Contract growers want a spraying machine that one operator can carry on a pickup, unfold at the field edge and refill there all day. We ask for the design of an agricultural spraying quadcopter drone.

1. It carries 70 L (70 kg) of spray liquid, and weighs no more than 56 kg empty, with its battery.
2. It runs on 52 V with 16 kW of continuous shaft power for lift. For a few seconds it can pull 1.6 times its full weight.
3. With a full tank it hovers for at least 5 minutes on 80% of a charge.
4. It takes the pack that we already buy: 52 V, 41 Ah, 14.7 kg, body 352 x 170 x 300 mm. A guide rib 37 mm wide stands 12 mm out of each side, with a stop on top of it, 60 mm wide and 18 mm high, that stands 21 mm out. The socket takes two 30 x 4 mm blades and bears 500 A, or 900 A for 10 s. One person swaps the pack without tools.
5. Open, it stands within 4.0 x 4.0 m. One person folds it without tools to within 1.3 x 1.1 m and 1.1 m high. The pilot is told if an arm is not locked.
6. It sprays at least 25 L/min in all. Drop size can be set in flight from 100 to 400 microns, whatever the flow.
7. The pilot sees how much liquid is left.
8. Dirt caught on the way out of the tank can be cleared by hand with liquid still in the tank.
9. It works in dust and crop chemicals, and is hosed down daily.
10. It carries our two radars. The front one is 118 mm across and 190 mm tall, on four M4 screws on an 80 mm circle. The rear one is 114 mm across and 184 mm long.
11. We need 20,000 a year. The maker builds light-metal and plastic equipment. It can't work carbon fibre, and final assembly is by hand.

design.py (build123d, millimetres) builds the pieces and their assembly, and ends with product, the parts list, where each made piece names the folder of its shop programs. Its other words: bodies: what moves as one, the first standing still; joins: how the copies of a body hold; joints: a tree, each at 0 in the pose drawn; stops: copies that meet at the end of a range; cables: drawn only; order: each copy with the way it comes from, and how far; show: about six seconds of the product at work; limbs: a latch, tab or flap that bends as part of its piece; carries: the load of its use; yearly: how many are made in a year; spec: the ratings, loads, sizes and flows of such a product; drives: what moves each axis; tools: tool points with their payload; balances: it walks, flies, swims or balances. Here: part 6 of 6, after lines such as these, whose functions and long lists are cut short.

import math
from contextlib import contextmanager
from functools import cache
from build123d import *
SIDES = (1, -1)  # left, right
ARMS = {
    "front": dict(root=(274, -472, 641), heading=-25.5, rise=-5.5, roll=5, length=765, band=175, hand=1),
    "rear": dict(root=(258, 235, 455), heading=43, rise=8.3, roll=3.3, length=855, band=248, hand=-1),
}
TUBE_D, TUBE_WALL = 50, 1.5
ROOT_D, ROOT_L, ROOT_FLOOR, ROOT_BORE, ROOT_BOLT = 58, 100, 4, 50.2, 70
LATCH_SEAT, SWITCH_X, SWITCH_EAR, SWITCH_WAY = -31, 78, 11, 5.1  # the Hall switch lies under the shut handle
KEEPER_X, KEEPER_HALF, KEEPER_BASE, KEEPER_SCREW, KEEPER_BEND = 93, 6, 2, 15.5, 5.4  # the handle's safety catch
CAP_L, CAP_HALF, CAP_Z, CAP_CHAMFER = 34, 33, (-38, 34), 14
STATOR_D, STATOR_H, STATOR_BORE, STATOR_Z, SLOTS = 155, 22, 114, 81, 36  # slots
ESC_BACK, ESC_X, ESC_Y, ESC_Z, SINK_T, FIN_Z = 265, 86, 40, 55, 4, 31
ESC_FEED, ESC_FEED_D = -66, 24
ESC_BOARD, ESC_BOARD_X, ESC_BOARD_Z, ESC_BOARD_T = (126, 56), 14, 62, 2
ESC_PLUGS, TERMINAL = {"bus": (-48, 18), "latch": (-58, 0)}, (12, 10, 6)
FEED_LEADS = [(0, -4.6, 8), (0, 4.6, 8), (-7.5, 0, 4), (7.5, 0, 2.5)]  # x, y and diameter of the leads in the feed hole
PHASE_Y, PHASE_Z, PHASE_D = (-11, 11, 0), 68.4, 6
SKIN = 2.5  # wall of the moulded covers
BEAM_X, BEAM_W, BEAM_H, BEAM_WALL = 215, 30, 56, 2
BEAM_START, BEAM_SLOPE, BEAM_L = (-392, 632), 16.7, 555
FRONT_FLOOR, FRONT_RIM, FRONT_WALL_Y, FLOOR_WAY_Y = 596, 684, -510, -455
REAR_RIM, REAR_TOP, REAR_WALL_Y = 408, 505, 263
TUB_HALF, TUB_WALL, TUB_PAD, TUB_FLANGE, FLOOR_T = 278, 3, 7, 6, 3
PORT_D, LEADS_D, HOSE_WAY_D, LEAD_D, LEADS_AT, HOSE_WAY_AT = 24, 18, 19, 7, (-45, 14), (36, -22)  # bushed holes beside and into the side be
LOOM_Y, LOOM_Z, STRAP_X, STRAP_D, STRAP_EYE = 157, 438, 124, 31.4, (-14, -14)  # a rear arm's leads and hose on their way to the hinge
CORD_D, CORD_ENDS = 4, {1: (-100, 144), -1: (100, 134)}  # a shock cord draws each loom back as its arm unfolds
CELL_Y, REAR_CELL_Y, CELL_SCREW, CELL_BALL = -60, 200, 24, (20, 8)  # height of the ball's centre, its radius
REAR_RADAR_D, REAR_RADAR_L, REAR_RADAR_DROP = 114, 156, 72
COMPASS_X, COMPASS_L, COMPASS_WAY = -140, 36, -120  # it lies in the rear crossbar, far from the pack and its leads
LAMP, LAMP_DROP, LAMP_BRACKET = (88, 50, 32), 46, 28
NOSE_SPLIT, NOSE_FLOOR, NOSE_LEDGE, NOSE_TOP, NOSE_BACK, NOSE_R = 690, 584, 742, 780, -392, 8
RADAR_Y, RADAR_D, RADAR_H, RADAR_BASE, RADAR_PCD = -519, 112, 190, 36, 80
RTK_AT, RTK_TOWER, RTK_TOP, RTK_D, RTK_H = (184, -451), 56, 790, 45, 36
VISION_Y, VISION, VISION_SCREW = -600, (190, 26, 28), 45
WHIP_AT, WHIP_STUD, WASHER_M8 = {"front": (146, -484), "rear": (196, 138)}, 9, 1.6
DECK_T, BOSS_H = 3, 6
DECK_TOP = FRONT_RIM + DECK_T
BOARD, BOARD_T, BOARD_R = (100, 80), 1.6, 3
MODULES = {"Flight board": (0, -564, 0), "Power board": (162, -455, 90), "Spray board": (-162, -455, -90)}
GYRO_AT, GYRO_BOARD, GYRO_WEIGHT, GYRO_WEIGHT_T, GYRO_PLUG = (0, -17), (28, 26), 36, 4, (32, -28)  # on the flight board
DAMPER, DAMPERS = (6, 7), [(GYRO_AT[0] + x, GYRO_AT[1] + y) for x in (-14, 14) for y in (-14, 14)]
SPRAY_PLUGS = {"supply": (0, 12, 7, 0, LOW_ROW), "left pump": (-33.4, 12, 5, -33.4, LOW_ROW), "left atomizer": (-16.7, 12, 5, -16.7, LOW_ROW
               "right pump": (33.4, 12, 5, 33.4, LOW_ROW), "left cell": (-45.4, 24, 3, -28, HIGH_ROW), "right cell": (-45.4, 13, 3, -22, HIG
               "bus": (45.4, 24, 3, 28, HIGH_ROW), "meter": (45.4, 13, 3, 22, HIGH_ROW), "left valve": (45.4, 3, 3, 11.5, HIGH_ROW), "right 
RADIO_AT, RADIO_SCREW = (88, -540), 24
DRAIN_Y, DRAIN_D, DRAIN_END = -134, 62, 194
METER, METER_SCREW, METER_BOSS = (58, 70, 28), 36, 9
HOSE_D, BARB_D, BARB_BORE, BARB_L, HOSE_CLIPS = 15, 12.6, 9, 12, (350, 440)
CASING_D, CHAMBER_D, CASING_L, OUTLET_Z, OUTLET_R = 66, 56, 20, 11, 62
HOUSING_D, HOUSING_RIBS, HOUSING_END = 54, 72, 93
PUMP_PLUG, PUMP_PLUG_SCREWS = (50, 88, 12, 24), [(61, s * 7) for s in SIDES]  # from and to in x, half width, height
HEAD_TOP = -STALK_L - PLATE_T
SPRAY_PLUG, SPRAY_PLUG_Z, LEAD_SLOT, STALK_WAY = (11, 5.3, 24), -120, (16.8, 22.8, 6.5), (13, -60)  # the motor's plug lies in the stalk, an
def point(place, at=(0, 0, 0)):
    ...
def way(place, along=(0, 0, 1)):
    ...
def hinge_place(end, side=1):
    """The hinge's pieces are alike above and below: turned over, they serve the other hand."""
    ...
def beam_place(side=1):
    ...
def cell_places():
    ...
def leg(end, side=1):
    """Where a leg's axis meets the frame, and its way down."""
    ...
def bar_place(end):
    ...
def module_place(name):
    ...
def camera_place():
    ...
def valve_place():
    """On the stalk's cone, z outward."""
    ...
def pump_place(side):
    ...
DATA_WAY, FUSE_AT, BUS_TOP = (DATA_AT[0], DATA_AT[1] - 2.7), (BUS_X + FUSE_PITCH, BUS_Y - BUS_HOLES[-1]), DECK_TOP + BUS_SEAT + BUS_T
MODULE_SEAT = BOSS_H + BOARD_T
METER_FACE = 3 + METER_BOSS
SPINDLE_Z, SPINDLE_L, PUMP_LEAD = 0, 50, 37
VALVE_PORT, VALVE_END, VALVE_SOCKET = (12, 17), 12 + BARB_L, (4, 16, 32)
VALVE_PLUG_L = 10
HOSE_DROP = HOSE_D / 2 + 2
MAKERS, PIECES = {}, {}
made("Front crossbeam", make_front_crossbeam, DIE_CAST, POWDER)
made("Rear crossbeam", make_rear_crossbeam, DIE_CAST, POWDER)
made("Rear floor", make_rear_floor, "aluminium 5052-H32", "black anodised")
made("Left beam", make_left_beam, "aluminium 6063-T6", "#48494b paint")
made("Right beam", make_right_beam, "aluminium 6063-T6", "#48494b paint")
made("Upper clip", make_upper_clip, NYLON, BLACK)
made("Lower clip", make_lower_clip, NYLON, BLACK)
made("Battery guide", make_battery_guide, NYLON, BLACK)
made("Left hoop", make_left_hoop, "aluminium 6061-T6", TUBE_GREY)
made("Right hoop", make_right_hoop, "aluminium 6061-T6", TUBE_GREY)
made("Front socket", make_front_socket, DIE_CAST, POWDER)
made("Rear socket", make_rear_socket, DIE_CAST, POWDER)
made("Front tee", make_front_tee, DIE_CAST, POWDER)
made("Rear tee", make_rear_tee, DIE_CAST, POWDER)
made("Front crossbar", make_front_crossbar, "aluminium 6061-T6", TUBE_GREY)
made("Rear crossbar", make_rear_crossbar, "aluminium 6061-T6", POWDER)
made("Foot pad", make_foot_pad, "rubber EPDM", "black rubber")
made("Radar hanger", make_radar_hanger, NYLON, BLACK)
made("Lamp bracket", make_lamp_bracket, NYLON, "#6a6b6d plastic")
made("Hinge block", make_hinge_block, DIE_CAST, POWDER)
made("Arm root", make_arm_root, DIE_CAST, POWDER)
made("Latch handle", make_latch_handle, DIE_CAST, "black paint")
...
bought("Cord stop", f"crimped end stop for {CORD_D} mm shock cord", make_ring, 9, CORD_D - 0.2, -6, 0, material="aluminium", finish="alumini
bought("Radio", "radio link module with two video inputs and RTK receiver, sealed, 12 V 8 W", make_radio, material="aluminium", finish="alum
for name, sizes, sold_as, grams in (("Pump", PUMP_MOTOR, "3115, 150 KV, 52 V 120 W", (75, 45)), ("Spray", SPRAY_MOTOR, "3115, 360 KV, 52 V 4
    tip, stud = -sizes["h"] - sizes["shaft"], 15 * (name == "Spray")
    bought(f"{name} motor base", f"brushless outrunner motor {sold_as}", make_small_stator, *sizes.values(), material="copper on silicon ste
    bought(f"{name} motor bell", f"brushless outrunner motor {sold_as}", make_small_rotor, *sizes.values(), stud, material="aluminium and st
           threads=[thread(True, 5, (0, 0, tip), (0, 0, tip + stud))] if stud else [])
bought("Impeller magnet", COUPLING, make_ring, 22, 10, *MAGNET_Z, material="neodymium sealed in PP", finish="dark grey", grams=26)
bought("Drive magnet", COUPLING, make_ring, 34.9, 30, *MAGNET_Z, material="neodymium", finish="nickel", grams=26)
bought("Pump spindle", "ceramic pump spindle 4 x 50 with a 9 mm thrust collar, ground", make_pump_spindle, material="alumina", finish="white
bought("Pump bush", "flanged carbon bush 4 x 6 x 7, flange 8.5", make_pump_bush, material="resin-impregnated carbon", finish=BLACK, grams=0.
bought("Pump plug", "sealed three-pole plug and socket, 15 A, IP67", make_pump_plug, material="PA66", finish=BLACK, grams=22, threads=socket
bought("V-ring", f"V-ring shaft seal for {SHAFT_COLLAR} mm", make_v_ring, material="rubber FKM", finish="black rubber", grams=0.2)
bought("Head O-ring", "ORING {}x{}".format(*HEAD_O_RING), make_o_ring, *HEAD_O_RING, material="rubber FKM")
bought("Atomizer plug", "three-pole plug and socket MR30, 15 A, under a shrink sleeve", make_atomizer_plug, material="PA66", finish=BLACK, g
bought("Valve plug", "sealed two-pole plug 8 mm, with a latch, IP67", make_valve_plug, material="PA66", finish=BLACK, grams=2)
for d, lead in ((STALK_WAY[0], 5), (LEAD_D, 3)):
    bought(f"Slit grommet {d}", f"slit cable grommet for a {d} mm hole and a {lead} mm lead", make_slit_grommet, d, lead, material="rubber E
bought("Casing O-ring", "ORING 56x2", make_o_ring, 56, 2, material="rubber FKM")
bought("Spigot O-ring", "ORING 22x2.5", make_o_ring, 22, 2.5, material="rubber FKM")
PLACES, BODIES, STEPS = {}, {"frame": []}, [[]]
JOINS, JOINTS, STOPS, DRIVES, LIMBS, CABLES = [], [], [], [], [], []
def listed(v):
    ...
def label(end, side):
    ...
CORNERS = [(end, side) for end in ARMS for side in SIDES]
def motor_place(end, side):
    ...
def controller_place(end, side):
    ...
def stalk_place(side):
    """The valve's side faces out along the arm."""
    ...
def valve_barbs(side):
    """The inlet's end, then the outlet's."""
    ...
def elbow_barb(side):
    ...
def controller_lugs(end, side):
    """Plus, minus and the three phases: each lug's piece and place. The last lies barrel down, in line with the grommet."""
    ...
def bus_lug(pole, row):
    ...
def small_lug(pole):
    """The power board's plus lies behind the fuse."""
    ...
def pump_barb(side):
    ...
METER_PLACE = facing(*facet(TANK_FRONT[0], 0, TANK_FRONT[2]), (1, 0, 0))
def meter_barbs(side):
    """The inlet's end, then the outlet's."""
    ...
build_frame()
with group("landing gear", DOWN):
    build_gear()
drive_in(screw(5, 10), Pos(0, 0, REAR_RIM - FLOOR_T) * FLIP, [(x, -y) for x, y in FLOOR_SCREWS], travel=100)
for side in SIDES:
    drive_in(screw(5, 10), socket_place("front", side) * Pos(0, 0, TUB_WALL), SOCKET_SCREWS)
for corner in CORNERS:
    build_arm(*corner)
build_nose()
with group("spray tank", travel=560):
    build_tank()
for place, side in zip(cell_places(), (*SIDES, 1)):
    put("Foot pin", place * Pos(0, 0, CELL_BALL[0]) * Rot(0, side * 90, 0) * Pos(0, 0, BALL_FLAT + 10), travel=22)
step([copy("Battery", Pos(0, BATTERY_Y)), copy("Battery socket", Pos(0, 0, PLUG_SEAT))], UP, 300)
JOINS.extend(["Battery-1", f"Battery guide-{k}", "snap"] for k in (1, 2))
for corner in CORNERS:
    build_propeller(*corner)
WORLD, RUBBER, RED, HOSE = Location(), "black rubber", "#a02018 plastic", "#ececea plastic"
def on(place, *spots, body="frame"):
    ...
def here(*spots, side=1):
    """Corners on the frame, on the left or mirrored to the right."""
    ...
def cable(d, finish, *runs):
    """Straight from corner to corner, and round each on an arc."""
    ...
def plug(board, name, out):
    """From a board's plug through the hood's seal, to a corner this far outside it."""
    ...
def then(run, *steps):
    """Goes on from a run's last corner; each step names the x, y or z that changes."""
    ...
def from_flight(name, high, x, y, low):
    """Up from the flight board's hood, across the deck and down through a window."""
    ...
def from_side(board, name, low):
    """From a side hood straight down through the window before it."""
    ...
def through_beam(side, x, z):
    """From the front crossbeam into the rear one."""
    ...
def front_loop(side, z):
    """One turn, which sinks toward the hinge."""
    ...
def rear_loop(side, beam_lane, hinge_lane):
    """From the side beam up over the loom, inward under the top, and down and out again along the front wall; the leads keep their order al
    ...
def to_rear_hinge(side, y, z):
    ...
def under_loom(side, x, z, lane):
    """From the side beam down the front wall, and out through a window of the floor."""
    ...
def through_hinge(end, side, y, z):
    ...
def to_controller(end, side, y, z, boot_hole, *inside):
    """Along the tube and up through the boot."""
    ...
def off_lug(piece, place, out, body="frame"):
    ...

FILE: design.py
def wire_arm(end, side):
    name, row = label(end, side), len(CORNERS) - 1 - CORNERS.index((end, side))
    arm, esc, tip, lugs = f"{name} arm", controller_place(end, side), motor_place(end, side), controller_lugs(end, side)
    top = ESC_BOARD_Z + ESC_BOARD_T + TERMINAL[2]
    for pole, finish, (piece, lug), boot_hole in zip(SIDES, (RED, RUBBER), lugs, FEED_LEADS[1::-1]):
        lane, low = pole * side * 7.2, 618 if end == "rear" else 629 + 9 * pole
        feed = then(off_lug("Cable lug", bus_lug(pole, row), 26), dict(z=low + 14 * (end == "front")))
        if end == "front":
            frame = [*front_loop(side, low), *through_hinge(end, side, lane, -7)]
        else:
            frame = [*here((160, -440 + lane, low), side=side), *rear_loop(side, (-0.6 * lane, -5.5), (lane, -7))]
        end_of_lug = point(esc.inverse(), off_lug(piece, lug, 0)[0][1])
        cable(8, finish, feed, frame, to_controller(end, side, lane, -7, boot_hole, end_of_lug.Z, end_of_lug + (1, 0, 0)))
    bus = from_flight(f"{name} arm", 726, side * (74 + 8 * (end == "front")), -497, 672 if end == "front" else 652)
    frame = [*front_loop(side, 656), *through_hinge(end, side, -10, 2)] if end == "front" else rear_loop(side, (8.5, 1.8), (-10, 2))
    (bus_x, bus_y), (latch_x, latch_y) = ((x + ESC_BOARD_X, y) for x, y in ESC_PLUGS.values())
    cable(4, RUBBER, bus, frame, to_controller(end, side, -10, 2, FEED_LEADS[2], top - 1, (ESC_FEED - 2, bus_y + 6, top - 1), (bus_x, bus_y, top)))
    switch = on(hinge_place(end, side), (SWITCH_X, TUBE_WALL - TUBE_D / 2, 0), (SWITCH_X, -15, 0), (ROOT_L + 20, -17, 0), body=arm)
    cable(2.5, RUBBER, switch, to_controller(end, side, -13 * ARMS[end]["hand"], -14, FEED_LEADS[3], top - 2, (latch_x, latch_y, top - 2)))
    for (piece, lug), y in zip(lugs[2:], PHASE_Y):
        inside = [*off_lug(piece, lug, 9.5, arm), *on(esc, (ESC_X - 10, y, PHASE_Z), body=arm)] if y else off_lug(piece, lug, 0, arm)[:1]
        cable(PHASE_D, RUBBER, inside, on(esc, (ESC_X - 5, y, PHASE_Z), (ESC_X + 18, y, PHASE_Z), body=arm), on(tip, *((x, 0.73 * y, z) for x, z in ((-108, 51), (-70.5, 51), (-70.5, STATOR_Z - 4.5))), body=arm))


def past_boot(side, y, z):
    return on(controller_place("rear", side), *((ESC_FEED + x, side * y, z) for x in (-50, 30)), body=f"{label('rear', side)} arm")


def out_of_cap(side, y, z, x, low):
    """Along the tube's end, and down through the cap's notch."""
    return on(motor_place("rear", side), (-100, side * y, z), (x, side * y, z), (x, side * y, CAP_Z[0]), (x, side * y, low), body=f"{label('rear', side)} arm")


def off_barb(end, out, body="frame"):
    """A hose leaves the barb that it is pushed onto."""
    return on(end, (0, 0, 1 - BARB_L), (0, 0, 0), (0, 0, out), body=body)


def wire_spray(side):
    hand, stalk, arm = "left" if side > 0 else "right", stalk_place(side), f"{label('rear', side)} arm"
    valve, (inlet, outlet), beam, (x, z) = stalk * valve_place(), meter_barbs(side), beam_place(side), HOSE_WAY_AT
    cable(HOSE_D, HOSE, off_barb(pump_barb(side), 22), here((52, -197, 288), side=side), off_barb(inlet, 22)[::-1])
    under_beam = on(beam, *((0, y, -BEAM_H / 2 - HOSE_DROP) for y in (HOSE_CLIPS[0] - 50, HOSE_CLIPS[0] - 5, HOSE_CLIPS[1] + 5, HOSE_CLIPS[1] + 24)))
    into_tub = on(beam, (side * 30, BEAM_L - 58, -36), *((side * x, y, z) for y in (BEAM_L - 26, BEAM_L - 2, BEAM_L + TUB_PAD + 1, BEAM_L + TUB_PAD + 22)))
    cable(HOSE_D, HOSE, off_barb(outlet, 70), here((204, -176, 436), side=side), under_beam, into_tub, here((212, 200, 421), (160, 252, 420), (70, 252, 424), (70, LOOM_Y + 5, LOOM_Z + 6.5), side=side),
          to_rear_hinge(side, 5, 6.5), past_boot(side, 15.5, 0), out_of_cap(side, 3.5, 13, 59, -60), off_barb(valve_barbs(side)[0], 12, arm)[::-1])
    (y, z), anchor = STRAP_EYE, CORD_ENDS[side]
    cable(CORD_D, RUBBER, here(*((STRAP_X + x, LOOM_Y + y, LOOM_Z + z) for x in (2.5, -12)), side=side), here((*anchor, REAR_RIM + 6), (*anchor, REAR_RIM - FLOOR_T - 6)))
    cable(HOSE_D, HOSE, off_barb(valve_barbs(side)[1], 10, arm), off_barb(elbow_barb(side), 10, arm)[::-1])
    way_in, slot, (across, mouth, high) = STALK_WAY[1], sum(LEAD_SLOT[:2]) / 2, VALVE_SOCKET
    to_motor = on(stalk, (46, 0, way_in), (17, 0, way_in), (0, 0, way_in), (0, 0, SPRAY_PLUG_Z), body=arm)
    cable(5, RUBBER, on(stalk, (0, 0, SPRAY_PLUG_Z), (0, 0, SPRAY_PLUG_Z - 12), (0, 0, SPRAY_PLUG_Z - 20), (slot, 0, HEAD_TOP + 12), (slot, 0, HEAD_TOP - 3), body=arm))
    for name, beam_lane, hinge_lane, boot_lane, cap, ends in (("atomizer", (1.8, 7.5), (-5.5, 9.5), (-16, 6), (-8, 10, 52, -84), to_motor), ("valve", (6.5, 5.5), (-10.5, 6.5), (-16, 0), (-10, 4, 60, -90), on(valve, (across, mouth + 24, high), (across, mouth + VALVE_PLUG_L, high), body=arm))):
        start = from_side("Spray board", f"{hand} {name}", 662 if name == "valve" else 626)
        cable(SPRAY_PLUGS[f"{hand} {name}"][2], RUBBER, start, rear_loop(side, beam_lane, hinge_lane), past_boot(side, *boot_lane), out_of_cap(side, *cap), ends)


def payload_lead(name, side, lane, *end):
    """From the spray board out of the crossbeam's back, and aft under the side beam."""
    x, z = lane
    hole = on(beam_place(side), *((side * (LEADS_AT[0] + x), y, LEADS_AT[1] + z) for y in (-TUB_WALL - 26, -TUB_WALL - 2, 1, 18)))
    cable(SPRAY_PLUGS[name][2], RUBBER, from_side("Spray board", name, 654 + z), hole, here((190 + x, -370 + z, 590), (214 + x, -330, 568 + z), (214 + x, -262, 548 + z), side=side), *end)


def wire_payload():
    x0, x1, _, high = PUMP_PLUG
    for side, hand in zip(SIDES, ("left", "right")):
        pump, cell, seat = pump_place(side), cell_places()[SIDES.index(side)], CASING_L + 6
        payload_lead(f"{hand} pump", side, (-3, -2), here((206, -196, 520), (200, -198, 416), (58, -198, 410), (54, -190, 300), side=side), on(pump, (x1 + 24, 0, seat + high / 2), (x1, 0, seat + high / 2)))
        cable(5, RUBBER, on(pump, (x1 - 9, 0, seat + high - 2), (x1 - 14, 0, HOUSING_END + 19), (PUMP_LEAD / 2, 0, HOUSING_END + 19), (PUMP_LEAD / 2, 0, HOUSING_END + 2), (PUMP_LEAD / 2, 0, HOUSING_END - 5)))
        payload_lead(f"{hand} cell", side, (3, 3), here((240, -160, 530), side=side), on(cell, (side * 24, -26, 7), (side * 9, -7, 7)))
    payload_lead("meter", 1, (3, -3), here((210, -186, 516), (200, -174, 444)), on(METER_PLACE, (METER[0] / 2 + 30, 28, METER_FACE + 4), (METER[0] / 2 - 1, 28, METER_FACE + 4)))
    cable(3, RUBBER, from_side("Spray board", "rear cell", 660), through_beam(-1, -4, 7.5), here((-211, 162, 474), (-190, 172, 486), (0, REAR_CELL_Y - 28, 486), (0, REAR_CELL_Y - 28, REAR_TOP + 2), (0, REAR_CELL_Y - 28, REAR_TOP + 12), (0, REAR_CELL_Y - 11, REAR_TOP + 10)))


def under_nose(x, y, low):
    """Down through the crossbeam's floor."""
    return here(*((x, FLOOR_WAY_Y + y, z) for z in (FRONT_FLOOR + 24, FRONT_FLOOR + 5, low)))


def radio_port(k, out):
    x, y, z = RADIO_AT[0] - 16 + 4 * k, RADIO_AT[1] + 16, DECK_TOP + BOSS_H + 8
    return here((x, y, z), (x, y + out, z))


def wire_nose():
    flight, power, spray = (lambda name, out, board=board: plug(board, name, out) for board in MODULES)
    over = lambda start, high, end: [*then(start, dict(z=high)), *then(end, dict(z=high))[::-1]]
    cable(5.5, RED, off_lug("Small lug", small_lug(1), 10), power("plus", 10)[::-1])
    cable(5.5, RUBBER, over(off_lug("Small lug", small_lug(-1), 17), 734, power("minus", 17)))
    cable(7, RUBBER, over(power("spray", 22), 744, spray("supply", 22)))
    cable(3, RUBBER, over(flight("spray", 16), 725, spray("bus", 10)))
    cable(4, RUBBER, over(power("flight", 13), 738, flight("supply", 13)))
    cable(3, RUBBER, over(flight("radio", 10), 728, radio_port(0, 10)))
    radar = lambda x: here((x, RADAR_Y, NOSE_TOP - 22), (x, RADAR_Y, NOSE_TOP))
    cable(4, RUBBER, then(power("front radar", 13), dict(z=748)), radar(2.5))
    cable(3, RUBBER, then(flight("front radar", 10), dict(z=746)), radar(-2.5))
    vision = lambda x: here((x, VISION_Y, NOSE_LEDGE - 14), (x, VISION_Y, NOSE_LEDGE))
    cable(3, RUBBER, then(flight("vision", 10), dict(z=NOSE_LEDGE - 14)), vision(-1.6))
    cable(3, RUBBER, then(radio_port(1, 10), dict(z=NOSE_LEDGE - 14)), vision(1.6))
    camera = lambda x: [*under_nose(x, -5, FRONT_FLOOR - 8), *on(camera_place(), (x, 0, -SKIN - 14), (x, 0, 0))]
    cable(3, RUBBER, from_flight("camera", 732, -68, -492, FRONT_FLOOR + 24), camera(-1.6))
    cable(3, RUBBER, then(radio_port(2, 28), dict(z=FRONT_FLOOR + 24)), camera(1.6))
    cable(3, RUBBER, from_flight("battery", 730, 68, -492, 664), here((DATA_WAY[0], -400, 664), (*DATA_WAY, FRONT_RIM - 5), (*DATA_WAY, DECK_TOP)))
    (top, down), lamp = leg("front", -1), bar_place("front").position
    cable(4, RUBBER, from_side("Power board", "lamp", FRONT_FLOOR + 24), under_nose(0, 4, FRONT_FLOOR - 8), here((-16, -394, 589), (-170, -392, 586), top + down * 100 + Vector(21, 0, 0), (-206, lamp.Y + 22, lamp.Z + 8),
          (-38, lamp.Y + 16, lamp.Z), (-36, lamp.Y + 14, lamp.Z - LAMP_DROP), (-36, lamp.Y - 1, lamp.Z - LAMP_DROP)))
    bar = bar_place("rear").position
    for d, start, lane, x in ((4, from_side("Power board", "rear radar", 646), (-2, 1.6), -2.5), (3, from_flight("rear radar", 736, 90, -497, 660), (-4, 7.5), 2.5)):
        cable(d, RUBBER, start, under_loom(1, *lane, x), here((132 - x, bar.Y - 22 - x, bar.Z + 16), (128, bar.Y - x, bar.Z - REAR_RADAR_DROP), (REAR_RADAR_L / 2 + 28, bar.Y - x, bar.Z - REAR_RADAR_DROP)))
    cable(3, RUBBER, from_flight("compass", 741, -90, -497, 660), under_loom(-1, -2, 1.6, 0), here(*((x, bar.Y, bar.Z + z) for x, z in ((COMPASS_WAY, 40), (COMPASS_WAY, -4), (COMPASS_X + 10, -4), (COMPASS_X, 0)))))
    (x, y), gyros = GYRO_PLUG, MODULE_SEAT + DAMPER[1] + GYRO_WEIGHT_T + BOARD_T + 1.5
    cable(1.6, RUBBER, on(module_place("Flight board"), (GYRO_BOARD[0] / 2 - 1, GYRO_AT[1], gyros), (x + 8, GYRO_AT[1], gyros), (x + 8, y, gyros), (x, y, gyros), (x, y, MODULE_SEAT + 3)))
    for side, k in zip(SIDES, (3, 6)):
        cable(2.5, RUBBER, then(radio_port(k + 2, 9), dict(z=730)), here((*RTK_AT, 730), (*RTK_AT, RTK_TOP - 12), side=side))
        cable(2.5, RUBBER, then(radio_port(k, 34), dict(z=FRONT_FLOOR + 24)), under_nose(5.5 * side, 0, FRONT_FLOOR - 6), here((110, -468, 591), (WHIP_AT["front"][0] - 3, WHIP_AT["front"][1] + 2, NOSE_FLOOR + WHIP_STUD), side=side))
        cable(2.5, RUBBER, then(radio_port(k + 1, 32), dict(z=668)), through_beam(side, -8, 3), here((207, 157, 471), (196, 150, 456), (196, 140, 432), (*WHIP_AT["rear"], REAR_RIM - FLOOR_T + WHIP_STUD), side=side))


for corner in CORNERS:
    wire_arm(*corner)
for side in SIDES:
    wire_spray(side)
wire_payload()
wire_nose()

def copies(piece):
    shape = MAKERS[piece]()
    return [shape.moved(place) for place in PLACES[piece]]


if __name__ == "__main__":
    assembly = Compound(children=[
        *copies("Front crossbeam"),  # Front crossbeam
        *copies("Left beam"),  # Left beam
        *copies("Dowel 3x16"),  # Dowel 3x16
        *copies("Diamond pin 3x16"),  # Diamond pin 3x16
        *copies("Screw M5x20"),  # Screw M5x20
        *copies("Right beam"),  # Right beam
        *copies("Rear crossbeam"),  # Rear crossbeam
        *copies("Cable bush 24"),  # Cable bush 24
        *copies("Cable bush 18"),  # Cable bush 18
        *copies("Cable bush 19"),  # Cable bush 19
        *copies("Hose clip"),  # Hose clip
        *copies("Cable bush 7"),  # Cable bush 7
        *copies("Hinge block"),  # Hinge block
        *copies("Dowel 5x12"),  # Dowel 5x12
        *copies("Diamond pin 5x12"),  # Diamond pin 5x12
        *copies("Edge guard"),  # Edge guard
        *copies("Cable bush 34"),  # Cable bush 34
        *copies("Screw M8x20"),  # Screw M8x20
        *copies("Upper clip"),  # Upper clip
        *copies("Screw M4x10"),  # Screw M4x10
        *copies("Screw M6x20"),  # Screw M6x20
        *copies("Lower clip"),  # Lower clip
        *copies("Battery guide"),  # Battery guide
        *copies("Button screw M4x8"),  # Button screw M4x8
        *copies("Loom strap"),  # Loom strap
        *copies("Load cell"),  # Load cell
        *copies("Screw M5x10"),  # Screw M5x10
        *copies("Left hoop"),  # Left hoop
        *copies("Foot pad"),  # Foot pad
        *copies("Front tee"),  # Front tee
        *copies("Screw M5x45"),  # Screw M5x45
        *copies("Lock nut M5"),  # Lock nut M5
        *copies("Front socket"),  # Front socket
        *copies("Rear tee"),  # Rear tee
        *copies("Rear socket"),  # Rear socket
        *copies("Front crossbar"),  # Front crossbar
        *copies("Rear crossbar"),  # Rear crossbar
        *copies("Lamp bracket"),  # Lamp bracket
        *copies("Radar hanger"),  # Radar hanger
        *copies("Compass"),  # Compass
        *copies("Slit grommet 7"),  # Slit grommet 7
        *copies("Right hoop"),  # Right hoop
        *copies("Screw M5x40"),  # Screw M5x40
        *copies("Rear radar"),  # Rear radar
        *copies("Screw M4x12"),  # Screw M4x12
        *copies("Screw M4x35"),  # Screw M4x35
        *copies("Lock nut M4"),  # Lock nut M4
        *copies("Screw M4x20"),  # Screw M4x20
        *copies("Lamp"),  # Lamp
        *copies("Lamp lenses"),  # Lamp lenses
        *copies("Rear floor"),  # Rear floor
        *copies("Rear whip"),  # Rear whip
        *copies("Washer M8"),  # Washer M8
        *copies("Thin nut M8"),  # Thin nut M8
        *copies("Cord stop"),  # Cord stop
        *copies("Swing bolt"),  # Swing bolt
        *copies("Latch pin"),  # Latch pin
        *copies("Lock nut M6"),  # Lock nut M6
        *copies("Arm root"),  # Arm root
        *copies("Hinge bush"),  # Hinge bush
        *copies("Wear plate"),  # Wear plate
        *copies("Button screw M3x8"),  # Button screw M3x8
        *copies("Front tube"),  # Front tube
        *copies("Button screw M5x8"),  # Button screw M5x8
        *copies("Latch switch"),  # Latch switch
        *copies("Button screw M3x6"),  # Button screw M3x6
        *copies("Arm band"),  # Arm band
        *copies("Motor mount"),  # Motor mount
        *copies("Motor base"),  # Motor base
        *copies("Stator stack"),  # Stator stack
        *copies("Stator coils"),  # Stator coils
        *copies("Bearing outer ring"),  # Bearing outer ring
        *copies("Bearing inner ring"),  # Bearing inner ring
        *copies("Bearing spacer"),  # Bearing spacer
        *copies("Inner spacer"),  # Inner spacer
        *copies("Bearing cover"),  # Bearing cover
        *copies("Rotor hub"),  # Rotor hub
        *copies("Magnet ring"),  # Magnet ring
        *copies("Motor shaft"),  # Motor shaft
        *copies("Shaft circlip"),  # Shaft circlip
        *copies("Cooling cover"),  # Cooling cover
        *copies("Button screw M3x10"),  # Button screw M3x10
        *copies("Screw M6x16"),  # Screw M6x16
        *copies("Controller cage"),  # Controller cage
        *copies("Heat sink"),  # Heat sink
        *copies("Thermal pad"),  # Thermal pad
        *copies("Well pad"),  # Well pad
        *copies("Wing pad"),  # Wing pad
        *copies("Controller board"),  # Controller board
        *copies("Terminal block"),  # Terminal block
        *copies("Under cover"),  # Under cover
        *copies("Screw M4x60"),  # Screw M4x60
        *copies("Mount cap"),  # Mount cap
        *copies("Screw M3x8"),  # Screw M3x8
        *copies("Hinge pin"),  # Hinge pin
        *copies("Lock nut M10"),  # Lock nut M10
        *copies("Feed boot"),  # Feed boot
        *copies("Feed lug"),  # Feed lug
        *copies("Phase lug"),  # Phase lug
        *copies("Wave washer M5"),  # Wave washer M5
        *copies("Lid gasket"),  # Lid gasket
        *copies("Phase grommet"),  # Phase grommet
        *copies("Controller lid"),  # Controller lid
        *copies("Screw M3x20"),  # Screw M3x20
        *copies("Latch handle"),  # Latch handle
        *copies("Latch magnet"),  # Latch magnet
        *copies("Latch trunnion"),  # Latch trunnion
        *copies("Disc springs"),  # Disc springs
        *copies("Lock nut M8"),  # Lock nut M8
        *copies("Latch keeper"),  # Latch keeper
        *copies("Rear tube"),  # Rear tube
        *copies("Stalk"),  # Stalk
        *copies("Slit grommet 13"),  # Slit grommet 13
        *copies("Atomizer plug"),  # Atomizer plug
        *copies("Stalk bracket"),  # Stalk bracket
        *copies("Tapping screw 4.2x16"),  # Tapping screw 4.2x16
        *copies("Valve"),  # Valve
        *copies("Tapping screw 2.9x9.5"),  # Tapping screw 2.9x9.5
        *copies("Valve plug"),  # Valve plug
        *copies("Motor plate"),  # Motor plate
        *copies("Spray motor base"),  # Spray motor base
        *copies("Spray motor bell"),  # Spray motor bell
        *copies("Atomizer head"),  # Atomizer head
        *copies("Tapping screw 2.9x22"),  # Tapping screw 2.9x22
        *copies("Hose elbow"),  # Hose elbow
        *copies("Ear clamp"),  # Ear clamp
        *copies("V-ring"),  # V-ring
        *copies("Head O-ring"),  # Head O-ring
        *copies("Distributor"),  # Distributor
        *copies("Spinner"),  # Spinner
        *copies("Deck"),  # Deck
        *copies("Insert M6"),  # Insert M6
        *copies("Bar seal"),  # Bar seal
        *copies("Bus bar"),  # Bus bar
        *copies("Clinch nut M6"),  # Clinch nut M6
        *copies("Tapping screw 4.2x13"),  # Tapping screw 4.2x13
        *copies("Cable lug"),  # Cable lug
        *copies("Wave washer M6"),  # Wave washer M6
        *copies("Screw M6x12"),  # Screw M6x12
        *copies("Main fuse"),  # Main fuse
        *copies("Screw M6x10"),  # Screw M6x10
        *copies("Small lug"),  # Small lug
        *copies("Data plug"),  # Data plug
        *copies("Wide washer M3"),  # Wide washer M3
        *copies("Module gasket"),  # Module gasket
        *copies("Flight board"),  # Flight board
        *copies("Gel damper"),  # Gel damper
        *copies("Gyro weight"),  # Gyro weight
        *copies("Gyro board"),  # Gyro board
        *copies("Flight seal"),  # Flight seal
        *copies("Module cover"),  # Module cover
        *copies("Vent patch"),  # Vent patch
        *copies("Tapping screw 2.9x32"),  # Tapping screw 2.9x32
        *copies("Power board"),  # Power board
        *copies("Power seal"),  # Power seal
        *copies("Spray board"),  # Spray board
        *copies("Spray seal"),  # Spray seal
        *copies("Radio"),  # Radio
        *copies("Button screw M4x10"),  # Button screw M4x10
        *copies("Nose tray"),  # Nose tray
        *copies("Camera"),  # Camera
        *copies("Front whip"),  # Front whip
        *copies("Nose cover"),  # Nose cover
        *copies("Vision bar"),  # Vision bar
        *copies("Radar base"),  # Radar base
        *copies("Radar dome"),  # Radar dome
        *copies("RTK antenna"),  # RTK antenna
        *copies("Thin nut M12"),  # Thin nut M12
        *copies("Tank"),  # Tank
        *copies("Meter pad"),  # Meter pad
        *copies("Sump ring"),  # Sump ring
        *copies("Filler collar"),  # Filler collar
        *copies("Tank foot"),  # Tank foot
        *copies("Tank saddle"),  # Tank saddle
        *copies("Flow meter"),  # Flow meter
        *copies("Insert M5"),  # Insert M5
        *copies("Manifold"),  # Manifold
        *copies("Shut-off cage"),  # Shut-off cage
        *copies("Shut-off poppet"),  # Shut-off poppet
        *copies("Sump seal"),  # Sump seal
        *copies("Screw M5x12"),  # Screw M5x12
        *copies("Filter plug"),  # Filter plug
        *copies("Filter O-ring"),  # Filter O-ring
        *copies("Strainer"),  # Strainer
        *copies("Cap seal"),  # Cap seal
        *copies("Fill screen"),  # Fill screen
        *copies("Tank cap"),  # Tank cap
        *copies("Breather"),  # Breather
        *copies("Pump cup"),  # Pump cup
        *copies("Impeller"),  # Impeller
        *copies("Impeller magnet"),  # Impeller magnet
        *copies("Pump bush"),  # Pump bush
        *copies("Pump spindle"),  # Pump spindle
        *copies("Casing O-ring"),  # Casing O-ring
        *copies("Pump casing"),  # Pump casing
        *copies("Pump housing"),  # Pump housing
        *copies("Pump plug"),  # Pump plug
        *copies("Pump motor base"),  # Pump motor base
        *copies("Pump motor bell"),  # Pump motor bell
        *copies("Magnet carrier"),  # Magnet carrier
        *copies("Drive yoke"),  # Drive yoke
        *copies("Drive magnet"),  # Drive magnet
        *copies("Tapping screw 3.5x19"),  # Tapping screw 3.5x19
        *copies("Spigot O-ring"),  # Spigot O-ring
        *copies("Screw M4x16"),  # Screw M4x16
        *copies("Foot pin"),  # Foot pin
        *copies("Battery"),  # Battery
        *copies("Battery socket"),  # Battery socket
        *copies("Blade hub"),  # Blade hub
        *copies("Blade washer"),  # Blade washer
        *copies("CW shell"),  # CW shell
        *copies("Root spool"),  # Root spool
        *copies("Blade bush"),  # Blade bush
        *copies("CW blade"),  # CW blade
        *copies("Blade clamp"),  # Blade clamp
        *copies("Blade bolt"),  # Blade bolt
        *copies("Screw M6x55"),  # Screw M6x55
        *copies("CCW shell"),  # CCW shell
        *copies("CCW blade"),  # CCW blade
    ])

SPIN = {f"{label(*corner)} rotor": -1 if (corner[0] == "front") == (corner[1] > 0) else 1 for corner in CORNERS}
SPRAY = [f"{side} {unit}" for side in ("left", "right") for unit in ("pump", "atomizer")]
FOLDS = [joint for joint in JOINTS if joint["name"].endswith("fold")]
KEEPERS = [f"{label(*corner)} keeper" for corner in CORNERS]
TUCKED = {name: value for fold in FOLDS for name, value in fold["after"].items()}

product = {
    "name": "70 L folding spray quadcopter",
    "yearly": 20000,
    "pieces": PIECES,
    "bodies": BODIES,
    "joins": JOINS,
    "joints": JOINTS,
    "stops": STOPS,
    "limbs": LIMBS,
    "drives": DRIVES,
    "balances": True,
    "tools": [{"on": "Tank-1", "at": [0, 60, 600], "payload_kg": 70}],
    "cables": CABLES,
    "order": STEPS[0],
    "show": [
        {"move": {**{name: 1080 * turn for name, turn in SPIN.items()}, **{name: 2160 for name in SPRAY}}, "seconds": 3, "steady": True},
        {"move": dict.fromkeys(KEEPERS, KEEPER_BEND), "seconds": 0.2},
        {"move": {name: TUCKED[name] + 1080 * SPIN.get(name, 0) - 360 * (SPIN.get(name) == -1) for name in TUCKED if not name.endswith("bolt")}, "seconds": 0.9},
        {"move": {**dict.fromkeys(KEEPERS, 0), **{name: TUCKED[name] for name in TUCKED if name.endswith("bolt")}}, "seconds": 0.3},
        *({"move": {fold["name"]: fold["range"][1] for fold in FOLDS if fold["name"].startswith(end)}, "seconds": 1} for end in ("rear", "front")),
    ],
    "carries": [{"on": ["Tank-1"], "newtons": 690}],
    "spec": {
        "grams": 56000,
        "volts": 52,
        "watts": 16000,
        "loads": [{"on": f"Motor base-{k}", "newtons": 320, "way": listed(way(motor_place(*corner)))} for k, corner in enumerate(CORNERS, 1)],
        "flows": [{"of": "water", "bar": 1.7, "in": [0, DRAIN_Y, DRAIN_END + 30], "out": listed(point(pump_place(side), (OUTLET_R - 2, 0, OUTLET_Z))), "bore": 8} for side in SIDES],
    },
}
